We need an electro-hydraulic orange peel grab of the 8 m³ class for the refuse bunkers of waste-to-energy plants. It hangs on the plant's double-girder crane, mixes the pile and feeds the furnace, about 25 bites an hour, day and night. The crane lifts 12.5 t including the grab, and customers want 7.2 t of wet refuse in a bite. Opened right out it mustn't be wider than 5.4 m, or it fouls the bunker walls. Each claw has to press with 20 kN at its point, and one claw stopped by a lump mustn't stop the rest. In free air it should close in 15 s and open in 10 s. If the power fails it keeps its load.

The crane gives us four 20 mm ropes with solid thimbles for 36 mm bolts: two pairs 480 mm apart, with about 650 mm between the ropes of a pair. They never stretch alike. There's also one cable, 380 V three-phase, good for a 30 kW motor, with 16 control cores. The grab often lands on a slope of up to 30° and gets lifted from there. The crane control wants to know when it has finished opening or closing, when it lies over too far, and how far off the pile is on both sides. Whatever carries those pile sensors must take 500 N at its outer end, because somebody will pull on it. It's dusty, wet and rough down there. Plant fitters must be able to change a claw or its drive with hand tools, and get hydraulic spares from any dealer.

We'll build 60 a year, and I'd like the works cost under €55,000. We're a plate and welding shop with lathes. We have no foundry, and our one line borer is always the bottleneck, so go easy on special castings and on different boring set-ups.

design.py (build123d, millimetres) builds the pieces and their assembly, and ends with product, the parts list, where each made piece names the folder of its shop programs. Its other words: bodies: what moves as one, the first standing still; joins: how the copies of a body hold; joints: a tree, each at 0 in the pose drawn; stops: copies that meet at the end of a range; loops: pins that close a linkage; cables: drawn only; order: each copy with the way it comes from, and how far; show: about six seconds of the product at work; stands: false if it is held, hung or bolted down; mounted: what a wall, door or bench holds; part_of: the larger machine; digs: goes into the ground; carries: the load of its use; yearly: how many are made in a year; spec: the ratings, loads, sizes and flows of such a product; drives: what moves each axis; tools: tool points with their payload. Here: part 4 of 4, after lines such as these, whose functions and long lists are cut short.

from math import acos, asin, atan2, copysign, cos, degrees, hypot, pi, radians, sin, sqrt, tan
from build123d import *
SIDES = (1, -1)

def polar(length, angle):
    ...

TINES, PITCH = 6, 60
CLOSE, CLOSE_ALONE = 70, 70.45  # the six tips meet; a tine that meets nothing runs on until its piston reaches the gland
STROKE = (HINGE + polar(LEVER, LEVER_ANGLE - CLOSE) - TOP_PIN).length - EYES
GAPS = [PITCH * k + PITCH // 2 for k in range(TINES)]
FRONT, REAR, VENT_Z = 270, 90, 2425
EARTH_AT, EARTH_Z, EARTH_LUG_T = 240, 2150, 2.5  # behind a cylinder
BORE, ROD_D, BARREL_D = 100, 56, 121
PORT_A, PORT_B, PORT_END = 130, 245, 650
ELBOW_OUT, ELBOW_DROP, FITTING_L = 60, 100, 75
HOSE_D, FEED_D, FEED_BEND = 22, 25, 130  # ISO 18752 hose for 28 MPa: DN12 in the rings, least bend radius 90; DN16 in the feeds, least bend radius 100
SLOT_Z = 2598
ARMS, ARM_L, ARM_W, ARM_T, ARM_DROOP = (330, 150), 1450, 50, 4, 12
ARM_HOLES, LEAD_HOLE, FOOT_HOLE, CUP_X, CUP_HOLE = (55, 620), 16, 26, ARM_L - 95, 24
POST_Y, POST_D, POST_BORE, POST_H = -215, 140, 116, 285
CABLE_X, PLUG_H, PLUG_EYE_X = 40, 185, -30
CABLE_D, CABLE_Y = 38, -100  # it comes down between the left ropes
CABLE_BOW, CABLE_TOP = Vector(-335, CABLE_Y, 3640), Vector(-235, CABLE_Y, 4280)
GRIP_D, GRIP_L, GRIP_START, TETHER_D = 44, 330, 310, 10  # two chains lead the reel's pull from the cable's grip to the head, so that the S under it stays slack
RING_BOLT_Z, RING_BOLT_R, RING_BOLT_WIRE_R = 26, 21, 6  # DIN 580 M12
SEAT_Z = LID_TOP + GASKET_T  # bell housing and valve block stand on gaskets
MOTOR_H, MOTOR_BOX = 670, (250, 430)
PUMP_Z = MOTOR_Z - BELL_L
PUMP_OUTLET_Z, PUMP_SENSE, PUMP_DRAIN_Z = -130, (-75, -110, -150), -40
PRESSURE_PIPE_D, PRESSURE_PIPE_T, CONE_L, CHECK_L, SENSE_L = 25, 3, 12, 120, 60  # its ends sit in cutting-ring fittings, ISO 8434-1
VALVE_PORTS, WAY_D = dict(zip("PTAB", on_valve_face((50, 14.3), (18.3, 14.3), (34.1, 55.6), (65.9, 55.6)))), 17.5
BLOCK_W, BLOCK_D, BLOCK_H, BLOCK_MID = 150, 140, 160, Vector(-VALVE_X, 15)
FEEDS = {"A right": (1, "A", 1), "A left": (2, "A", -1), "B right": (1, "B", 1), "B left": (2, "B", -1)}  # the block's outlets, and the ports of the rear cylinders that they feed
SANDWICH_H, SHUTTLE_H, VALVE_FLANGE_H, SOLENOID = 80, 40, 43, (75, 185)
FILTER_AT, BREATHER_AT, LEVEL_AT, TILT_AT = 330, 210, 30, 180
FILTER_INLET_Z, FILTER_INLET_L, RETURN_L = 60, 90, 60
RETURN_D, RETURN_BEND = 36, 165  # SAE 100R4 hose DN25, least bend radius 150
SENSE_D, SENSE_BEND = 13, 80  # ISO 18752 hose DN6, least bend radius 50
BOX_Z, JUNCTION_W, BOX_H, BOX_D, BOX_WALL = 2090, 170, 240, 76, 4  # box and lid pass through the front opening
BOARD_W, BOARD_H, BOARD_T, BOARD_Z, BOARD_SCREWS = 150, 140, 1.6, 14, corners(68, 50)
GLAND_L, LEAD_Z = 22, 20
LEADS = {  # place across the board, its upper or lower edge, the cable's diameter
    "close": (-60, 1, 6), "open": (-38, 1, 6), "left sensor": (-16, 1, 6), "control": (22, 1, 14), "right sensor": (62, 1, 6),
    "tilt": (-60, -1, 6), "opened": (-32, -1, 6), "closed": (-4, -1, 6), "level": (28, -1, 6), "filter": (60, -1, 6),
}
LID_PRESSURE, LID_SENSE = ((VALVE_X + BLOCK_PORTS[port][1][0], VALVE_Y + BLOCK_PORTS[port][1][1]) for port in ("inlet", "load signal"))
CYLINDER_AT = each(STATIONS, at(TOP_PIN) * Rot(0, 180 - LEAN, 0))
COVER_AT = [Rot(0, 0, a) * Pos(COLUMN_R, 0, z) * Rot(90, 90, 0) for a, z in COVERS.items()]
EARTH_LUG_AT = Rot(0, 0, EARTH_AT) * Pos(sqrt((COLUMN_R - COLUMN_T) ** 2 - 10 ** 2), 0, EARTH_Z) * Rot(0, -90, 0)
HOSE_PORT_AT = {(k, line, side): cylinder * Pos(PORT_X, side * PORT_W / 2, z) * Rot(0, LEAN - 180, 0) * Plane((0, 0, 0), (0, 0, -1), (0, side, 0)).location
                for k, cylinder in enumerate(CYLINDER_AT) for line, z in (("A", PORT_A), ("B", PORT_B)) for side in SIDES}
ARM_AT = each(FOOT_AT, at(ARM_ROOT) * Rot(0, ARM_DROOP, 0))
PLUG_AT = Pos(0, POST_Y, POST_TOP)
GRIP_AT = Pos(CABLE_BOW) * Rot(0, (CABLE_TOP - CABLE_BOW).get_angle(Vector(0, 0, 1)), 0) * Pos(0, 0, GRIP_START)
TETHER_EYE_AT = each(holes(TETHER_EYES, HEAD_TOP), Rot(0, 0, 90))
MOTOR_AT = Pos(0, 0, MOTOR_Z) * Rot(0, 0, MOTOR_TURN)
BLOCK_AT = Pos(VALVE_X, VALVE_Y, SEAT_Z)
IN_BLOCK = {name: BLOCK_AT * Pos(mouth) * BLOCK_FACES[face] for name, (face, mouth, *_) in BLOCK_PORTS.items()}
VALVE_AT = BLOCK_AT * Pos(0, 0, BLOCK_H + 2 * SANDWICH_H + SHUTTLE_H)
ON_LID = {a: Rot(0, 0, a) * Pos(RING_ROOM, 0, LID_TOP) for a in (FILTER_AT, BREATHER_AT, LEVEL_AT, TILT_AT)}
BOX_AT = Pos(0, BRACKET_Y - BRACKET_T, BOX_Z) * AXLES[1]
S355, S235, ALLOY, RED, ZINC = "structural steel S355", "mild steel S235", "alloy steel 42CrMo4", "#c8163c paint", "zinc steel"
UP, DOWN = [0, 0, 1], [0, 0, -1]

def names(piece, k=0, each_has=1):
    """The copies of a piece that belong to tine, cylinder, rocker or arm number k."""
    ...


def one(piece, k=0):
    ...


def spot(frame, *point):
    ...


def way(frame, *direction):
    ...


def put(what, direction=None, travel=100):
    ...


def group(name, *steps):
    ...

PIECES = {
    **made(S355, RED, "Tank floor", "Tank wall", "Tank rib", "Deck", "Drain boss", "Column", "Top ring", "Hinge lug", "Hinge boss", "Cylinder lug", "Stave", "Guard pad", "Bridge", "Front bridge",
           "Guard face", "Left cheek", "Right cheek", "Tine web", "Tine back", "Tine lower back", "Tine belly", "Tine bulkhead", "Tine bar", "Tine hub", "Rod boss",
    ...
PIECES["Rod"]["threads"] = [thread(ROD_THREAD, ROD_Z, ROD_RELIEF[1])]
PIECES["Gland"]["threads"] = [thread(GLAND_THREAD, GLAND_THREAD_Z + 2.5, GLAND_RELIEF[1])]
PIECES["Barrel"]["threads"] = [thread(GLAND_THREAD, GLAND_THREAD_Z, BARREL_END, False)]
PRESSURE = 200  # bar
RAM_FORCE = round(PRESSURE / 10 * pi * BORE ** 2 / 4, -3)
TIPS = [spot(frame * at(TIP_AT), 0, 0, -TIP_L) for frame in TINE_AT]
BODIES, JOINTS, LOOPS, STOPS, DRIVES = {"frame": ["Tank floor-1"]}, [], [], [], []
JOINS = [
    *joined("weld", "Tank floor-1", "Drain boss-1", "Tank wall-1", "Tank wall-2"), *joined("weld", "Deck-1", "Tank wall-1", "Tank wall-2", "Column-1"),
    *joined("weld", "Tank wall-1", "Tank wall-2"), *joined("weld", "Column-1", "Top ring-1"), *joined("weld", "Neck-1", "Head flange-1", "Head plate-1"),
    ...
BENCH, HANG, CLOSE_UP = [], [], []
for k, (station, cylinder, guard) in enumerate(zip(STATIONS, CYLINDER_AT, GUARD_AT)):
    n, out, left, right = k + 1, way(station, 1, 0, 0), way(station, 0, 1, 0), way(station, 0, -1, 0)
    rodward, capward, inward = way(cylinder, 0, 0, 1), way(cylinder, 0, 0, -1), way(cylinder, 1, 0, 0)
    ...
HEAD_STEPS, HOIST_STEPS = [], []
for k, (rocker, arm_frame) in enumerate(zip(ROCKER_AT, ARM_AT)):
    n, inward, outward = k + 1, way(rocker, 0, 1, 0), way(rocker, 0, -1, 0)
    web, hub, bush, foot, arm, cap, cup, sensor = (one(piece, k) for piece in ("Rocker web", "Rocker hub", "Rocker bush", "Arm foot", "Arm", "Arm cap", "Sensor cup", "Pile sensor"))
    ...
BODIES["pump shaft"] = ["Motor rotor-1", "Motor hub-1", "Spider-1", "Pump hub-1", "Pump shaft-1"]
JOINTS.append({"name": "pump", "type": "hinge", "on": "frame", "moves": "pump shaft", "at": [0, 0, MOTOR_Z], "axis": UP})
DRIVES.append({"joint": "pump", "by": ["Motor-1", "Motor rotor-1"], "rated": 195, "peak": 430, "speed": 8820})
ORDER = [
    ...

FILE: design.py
    *[{"put": [piece], "path": [[25 * v for v in way(EARTH_LUG_AT, 0, 0, 1)], [0, 0, 420]]} for piece in ("Earth lug-1", "Earth bolt-1")],
    *HANG,
    group("head", put("Head flange-1"), put("Neck-1", UP), put("Head rib-1", UP), put("Head plate-1", UP), put(names("Head lug", 0, 2), UP)),
    group("post", put("Post foot-1"), put("Cable post-1", UP), put("Post grommet-1", DOWN, 30)),
    put("Hood-1", UP, 150), put("@head", UP), put(names("Head bolt", 0, 12), UP, 60), *HEAD_STEPS,
    put("Cross shaft-1", [-1, 0, 0], 640), put(one("Keeper", 3 * TINES), UP, 90), put(names("Keeper bolt", 3 * TINES, 2), [1, 0, 0], 30), *HOIST_STEPS,
    put("@post", UP), put(names("Post screw", 0, 4), UP, 30), put("Socket-1", UP, 30), put(names("Socket screw", 0, 4), UP, 40), put(["Plug-1", "Plug ring-1"], UP, 40),
    put(names("Tether eye", 0, 2), UP, 30),
    *CLOSE_UP,
    *[step for k, frame in enumerate(COVER_AT) for step in (put(one("Louvre cover", k), way(frame, 0, 0, 1), 30), put(names("Cover bolt", k, 2), way(frame, 0, 0, 1), 20))],
]


def laid(d, finish, stops, body, end_body):
    """A cable through (point, direction) stops: its first half is fast to one body and its second to the other."""
    return {"d": d, "finish": finish, "through": [[end_body if 2 * i >= len(stops) else body, [round(v, 2) for v in p], [round(v, 4) for v in w]] for i, (p, w) in enumerate(stops)]}


def cable(d, finish, *points, end_body="frame", radius=None):
    """A cable along a line of points, each corner rounded to that radius or to 3.5 d."""
    points, radius = [Vector(p) for p in points], radius or 3.5 * d
    ways = [(b - a).normalized() for a, b in zip(points, points[1:])]
    through = [(points[0], ways[0])]
    for corner, before, after in zip(points[1:], ways, ways[1:]):
        half = radians(before.get_angle(after)) / 2
        middle = [(corner + (after - before).normalized() * radius * (1 / cos(half) - 1), (before + after).normalized())] if d > 12 and half > pi / 6 else []
        through += [(corner - before * radius * tan(half), before), *middle, (corner + after * radius * tan(half), after)]
    through.append((points[-1], ways[-1]))
    return laid(d, finish, [stop for stop, ahead in zip(through, through[1:]) if (stop[0] - ahead[0]).length > 1] + through[-1:], "frame", end_body)


def round_at(radius, z, *azimuths):
    return [(*tuple(polar(radius, a))[:2], z) for a in azimuths]


def ferrule(k, port, side):
    return spot(HOSE_PORT_AT[k % TINES, port, side], ELBOW_DROP, 0, ELBOW_OUT)


def ring_hose(k, port, lowest, radius):
    """The loop that hangs between cylinder k and the next."""
    a, b = ferrule(k, port, 1), ferrule(k + 1, port, -1)
    middle, across = (Vector(a) + Vector(b)) / 2, (Vector(b) - Vector(a)).normalized()
    on_loop = lambda angle: (Vector(middle.X, middle.Y, lowest + radius) + across * radius * sin(radians(angle)) - Vector(UP) * radius * cos(radians(angle)),
                             across * cos(radians(angle)) + Vector(UP) * sin(radians(angle)))
    stops = [(Vector(a), Vector(DOWN)), *map(on_loop, (-70, -25, 25, 70)), (Vector(b), Vector(UP))]
    return laid(HOSE_D, "black rubber", stops, f"barrel {k + 1}", f"barrel {(k + 1) % TINES + 1}")


def feed_hose(outlet):
    """One open loop from the block's outlet, up through the rear gap to its cylinder."""
    k, line, _ = FEEDS[outlet]
    block, port, (out, across) = IN_BLOCK[outlet], HOSE_PORT_AT[FEEDS[outlet]], {"A": (185, 150), "B": (270, 120)}[line]
    return cable(FEED_D, "black rubber", spot(block, 0, 0, FITTING_L), spot(block, 0, 0, FITTING_L + out), spot(port, 0, 0, FITTING_L + across), spot(port, 0, 0, FITTING_L),
                 end_body=f"barrel {k + 1}", radius=FEED_BEND)


def lead(name, clear, *points):
    """From its socket on the board, out through its gland and on."""
    x, edge, d = LEADS[name]
    return cable(d, "black rubber", spot(BOX_AT, x, edge * BOARD_H / 2, LEAD_Z), spot(BOX_AT, x, edge * (BOX_H / 2 + GLAND_L + clear), LEAD_Z), *points)


def down_to(point, z):
    return (*point[:2], z), point


def in_arm(k, hole):
    """From the hole in the arm's underside to its sensor."""
    return [spot(ARM_AT[k], *p) for p in ((hole, 0, -40), (hole, 0, 25), (CUP_X, 0, 25), (CUP_X, 0, 2))]


# Supply, from the crane's cabinet through the main cable; the cabinet holds both rails' fuses, contactor, overload, phase and thermistor relays, PLC and emergency stop.
#   380 V 3~ 57 A (4 x 16 mm2): plug, socket, power lead, motor. From the socket one earth core goes to the motor, and one to the lug on the column.
#   24 V DC 3 A (13 x 1.5 mm2): plug, socket, control lead, J1 of the junction board.
#   Close and open solenoids, 24 V 1.25 A: on J2 and J3, with free-wheel diodes, switched by relays K1 and K2 that the PLC works.
#   Left and right pile sensors J5 and J6, filter switch J7, closed switch J8, opened switch J4, oil floats and temperature J9, tilt switch J10: fed through fuse F1, with a core back to the PLC for each signal.
#   The upper float asks for oil and is read only while the grab hangs plumb; the lower one stops the motor.
#   Motor thermistors: a pair of their own (2 x 1.5 mm2) from the motor to the socket and on to the thermistor relay; it touches neither the board nor its ground.
#   The emergency stop drops the contactor and both solenoids; the holding valve then shuts the closing line, which the six cylinders still share.
# Oil: strainer, pump, pressure pipe, check valve, block P, valve stack, A to the cap ends and B to the rod ends by two ring mains, block T, return filter, tank.
#   The main relief valve joins P to T in the block at 23 MPa, whatever the spool and the pump's regulator do.
#   The shuttle sends the higher of A and B, taken above the holding valve, down X and the signal hose to the pump. In the centre both are vented, and the pump idles off stroke at 2 MPa, about 0.5 kW.
#   Closing ends at the switch on A (18 MPa), under the cut-off (20) and the relief on A (22). Opening ends at the switch on B (12 MPa), under the relief on B (14).
#   The pilot check on A shuts the closing line, but a heavily loaded tine can still give way while others tighten, and a burst closing hose can drop the load, until each cylinder has its own check valve.
#   The counterbalance on B (7 MPa) lowers the tines, whose weight makes 2.2 MPa there.
THERMISTOR_GLAND, POWER_GLAND = (spot(MOTOR_AT, MOTOR_BOX[0], side * 40, MOTOR_BOX[1] + 30) for side in SIDES)
EARTH_END = spot(EARTH_LUG_AT, 39, 0, 4.5)
SOLENOIDS = [spot(VALVE_AT, side * SOLENOID[0], 0, SOLENOID[1]) for side in SIDES]
CABLES = [
    cable(CABLE_D, "black rubber", spot(PLUG_AT, CABLE_X, 0, PLUG_H), (CABLE_X, POST_Y, 3315), (-170, POST_Y, 3385), CABLE_BOW, CABLE_TOP, radius=152),
    cable(GRIP_D, "steel", spot(GRIP_AT, 0, 0, 0), spot(GRIP_AT, 0, 0, GRIP_L)),
    *[cable(TETHER_D, ZINC, spot(GRIP_AT, 0, (GRIP_D + TETHER_D) / 2, 0), spot(eye, 0, 0, RING_BOLT_Z + RING_BOLT_R + RING_BOLT_WIRE_R))
      for eye in TETHER_EYE_AT],
    cable(24, "black rubber", spot(PLUG_AT, 0, 22, -18), (0, POST_Y + 22, 2520), *down_to(POWER_GLAND, 2520)),
    cable(8, "#7fa81e plastic", spot(PLUG_AT, -22, -12, -18), (-22, POST_Y - 12, 2580), *round_at(340, 2470, EARTH_AT), *down_to(EARTH_END, 2350)),
    lead("control", 200, (20, POST_Y - 12, 2560), spot(PLUG_AT, 20, -12, -18)),
    lead("close", 150, *round_at(295, 2382, 235, 200, 165, 130, 105), *down_to(SOLENOIDS[0], 2382)),
    lead("open", 165, *round_at(310, 2397, 235, 200, 165, 130), *down_to(SOLENOIDS[1], 2397)),
    cable(6, "black rubber", spot(PLUG_AT, -27, 8, -18), (-27, POST_Y + 8, 2545), *down_to(THERMISTOR_GLAND, 2545)),
    lead("right sensor", 180, *round_at(300, SLOT_Z - 60, ARMS[0]), *round_at(330, SLOT_Z, ARMS[0]), *round_at(455, SLOT_Z, ARMS[0]), *in_arm(0, ARM_HOLES[0])[1:]),
    lead("left sensor", 193, *round_at(325, VENT_Z, 235, 200, 170), *round_at(300, VENT_Z, ARMS[1]), *round_at(440, VENT_Z, ARMS[1]), *round_at(600, 2130, ARMS[1]), *round_at(780, 2040, ARMS[1]),
         *round_at(920, 2180, ARMS[1]), *round_at(990, 2370, ARMS[1]), *in_arm(1, ARM_HOLES[1])),
    cable(6, "black rubber", *[spot(ARM_AT[0], *p) for p in ((CUP_X + 8, 0, 2), (CUP_X + 8, 0, 25), (ARM_L + 25, 0, 25), (ARM_L + 100, 0, -65))]),  # the right sensor's capped setting lead
    lead("filter", 105, spot(ON_LID[FILTER_AT], 0, -115, FILTER_INLET_Z), spot(ON_LID[FILTER_AT], 0, -75, FILTER_INLET_Z)),
    lead("closed", 22, *round_at(345, 1926, 285, 310, 335, 0, 25, 45), spot(IN_BLOCK["closed switch"], 0, 0, 125), spot(IN_BLOCK["closed switch"], 0, 0, 80)),
    lead("opened", 65, *round_at(340, 1883, 250, 225, 200, 175, 150), spot(IN_BLOCK["opened switch"], 0, 0, 125), spot(IN_BLOCK["opened switch"], 0, 0, 80)),
    lead("level", 35, *round_at(322, 1913, 290, 315, 340, 5), *down_to(spot(ON_LID[LEVEL_AT], 0, 0, 75), 1913)),
    lead("tilt", 45, *round_at(300, 1903, 235, 205), *down_to(spot(ON_LID[TILT_AT], 0, 0, 47), 1903)),
    cable(SENSE_D, "black rubber", (*LID_SENSE, SEAT_Z - SENSE_L), (*LID_SENSE, 1560), (-190, 60, PUMP_Z + PUMP_SENSE[2]), spot(Pos(-115, 0, PUMP_Z), *PUMP_SENSE), spot(Pos(0, 0, PUMP_Z), *PUMP_SENSE), radius=SENSE_BEND),
    cable(RETURN_D, "black rubber", *[spot(IN_BLOCK["return"], 0, 0, RETURN_L + reach) for reach in (0, 108)],
          *[spot(ON_LID[FILTER_AT], 0, FILTER_INLET_L + reach, FILTER_INLET_Z) for reach in (145, 0)], radius=RETURN_BEND),
    *[ring_hose(k, *loop) for k in range(TINES) if GAPS[k] != REAR for loop in (("A", 1875, 130), ("B", 1811, 175))],
    *map(feed_hose, FEEDS),
]


def all_rams(travel):
    return {f"ram {k + 1}": round(travel, 2) for k in range(TINES)}


def rocked(angle):
    """The rockers share the load between their ropes, which stay upright."""
    return {"rocker 1": angle, "link 1": -angle, "link 2": -angle, "rocker 2": -angle, "link 3": angle, "link 4": angle}


product = {
    "name": "Six-tine electro-hydraulic orange peel grab, 8 m3 class",  # the closed shells enclose 5.6 m3; refuse bulges out between them
    "yearly": 60,
    "pieces": PIECES, "bodies": BODIES, "joins": JOINS, "joints": JOINTS, "loops": LOOPS, "stops": STOPS, "drives": DRIVES, "cables": CABLES, "order": ORDER,
    "tools": [{"on": one("Tine tip", k), "at": TIPS[k], "payload_kg": 1200} for k in range(TINES)],
    "show": [
        {"move": {**all_rams(STROKE), "pump": 1440}, "seconds": 3},
        {"move": {**rocked(8), "pump": 1680}, "seconds": 0.5},
        {"move": {**rocked(0), "pump": 1920}, "seconds": 0.5},
        {"move": {**all_rams(0), "pump": 2880}, "seconds": 2},
    ],
    "carries": [{"on": names("Tine shell", 0, TINES), "newtons": 72000}],
    "stands": False, "part_of": "double-girder refuse crane",
    "mounted": names("Rope end", 0, 4),
    "digs": [copy for piece in ("Tine tip", "Tine shell", "Tine lower back", "Tine back") for copy in names(piece, 0, TINES)] + names("Tine web", 0, 2 * TINES),
    "spec": {
        "grams": 5100000,
        "size": [4900, None, None], "volts": 380, "watts": 30000,
        "work": [{"drive": "ram 1", "by": "fluid", "rated": RAM_FORCE, "out": "tine 1", "travel": CLOSE, "newtons": 41000000}],  # 20 kN at the tip, 2,040 from the hinge
        "loads": [{"in": "Barrel-1", "bar": PRESSURE}, {"in": "Valve block-1", "bar": PRESSURE}, {"in": "Lid-1", "bar": 0.35},  # the tank breathes
                  {"on": "Tine tip-1", "newtons": 26000, "way": [1, 0, 0], "at": TIPS[0]}],
        "flows": [
            *[{"of": "oil", "bar": PRESSURE, "in": spot(HOSE_PORT_AT[0, line, 1], ELBOW_DROP - 5, 0, ELBOW_OUT), "out": spot(CYLINDER_AT[0], BORE / 2 - 3, 0, port), "bore": 8}
              for line, port in (("A", PORT_A), ("B", PORT_END))],
            *[{"of": "oil", "bar": PRESSURE, "in": spot(BLOCK_AT, *VALVE_PORTS[line], BLOCK_H - 5), "out": spot(IN_BLOCK[f"{line} left"], 0, 0, FITTING_L - 5), "bore": 12} for line in "AB"],
            {"of": "oil", "bar": PRESSURE, "in": spot(IN_BLOCK["inlet"], 0, 0, CHECK_L - 20), "out": spot(BLOCK_AT, *VALVE_PORTS["P"], BLOCK_H - 5), "bore": 14},
            {"of": "oil", "bar": 5, "in": spot(BLOCK_AT, *VALVE_PORTS["T"], BLOCK_H - 5), "out": spot(IN_BLOCK["return"], 0, 0, RETURN_L - 5), "bore": 16},
        ],
    },
}
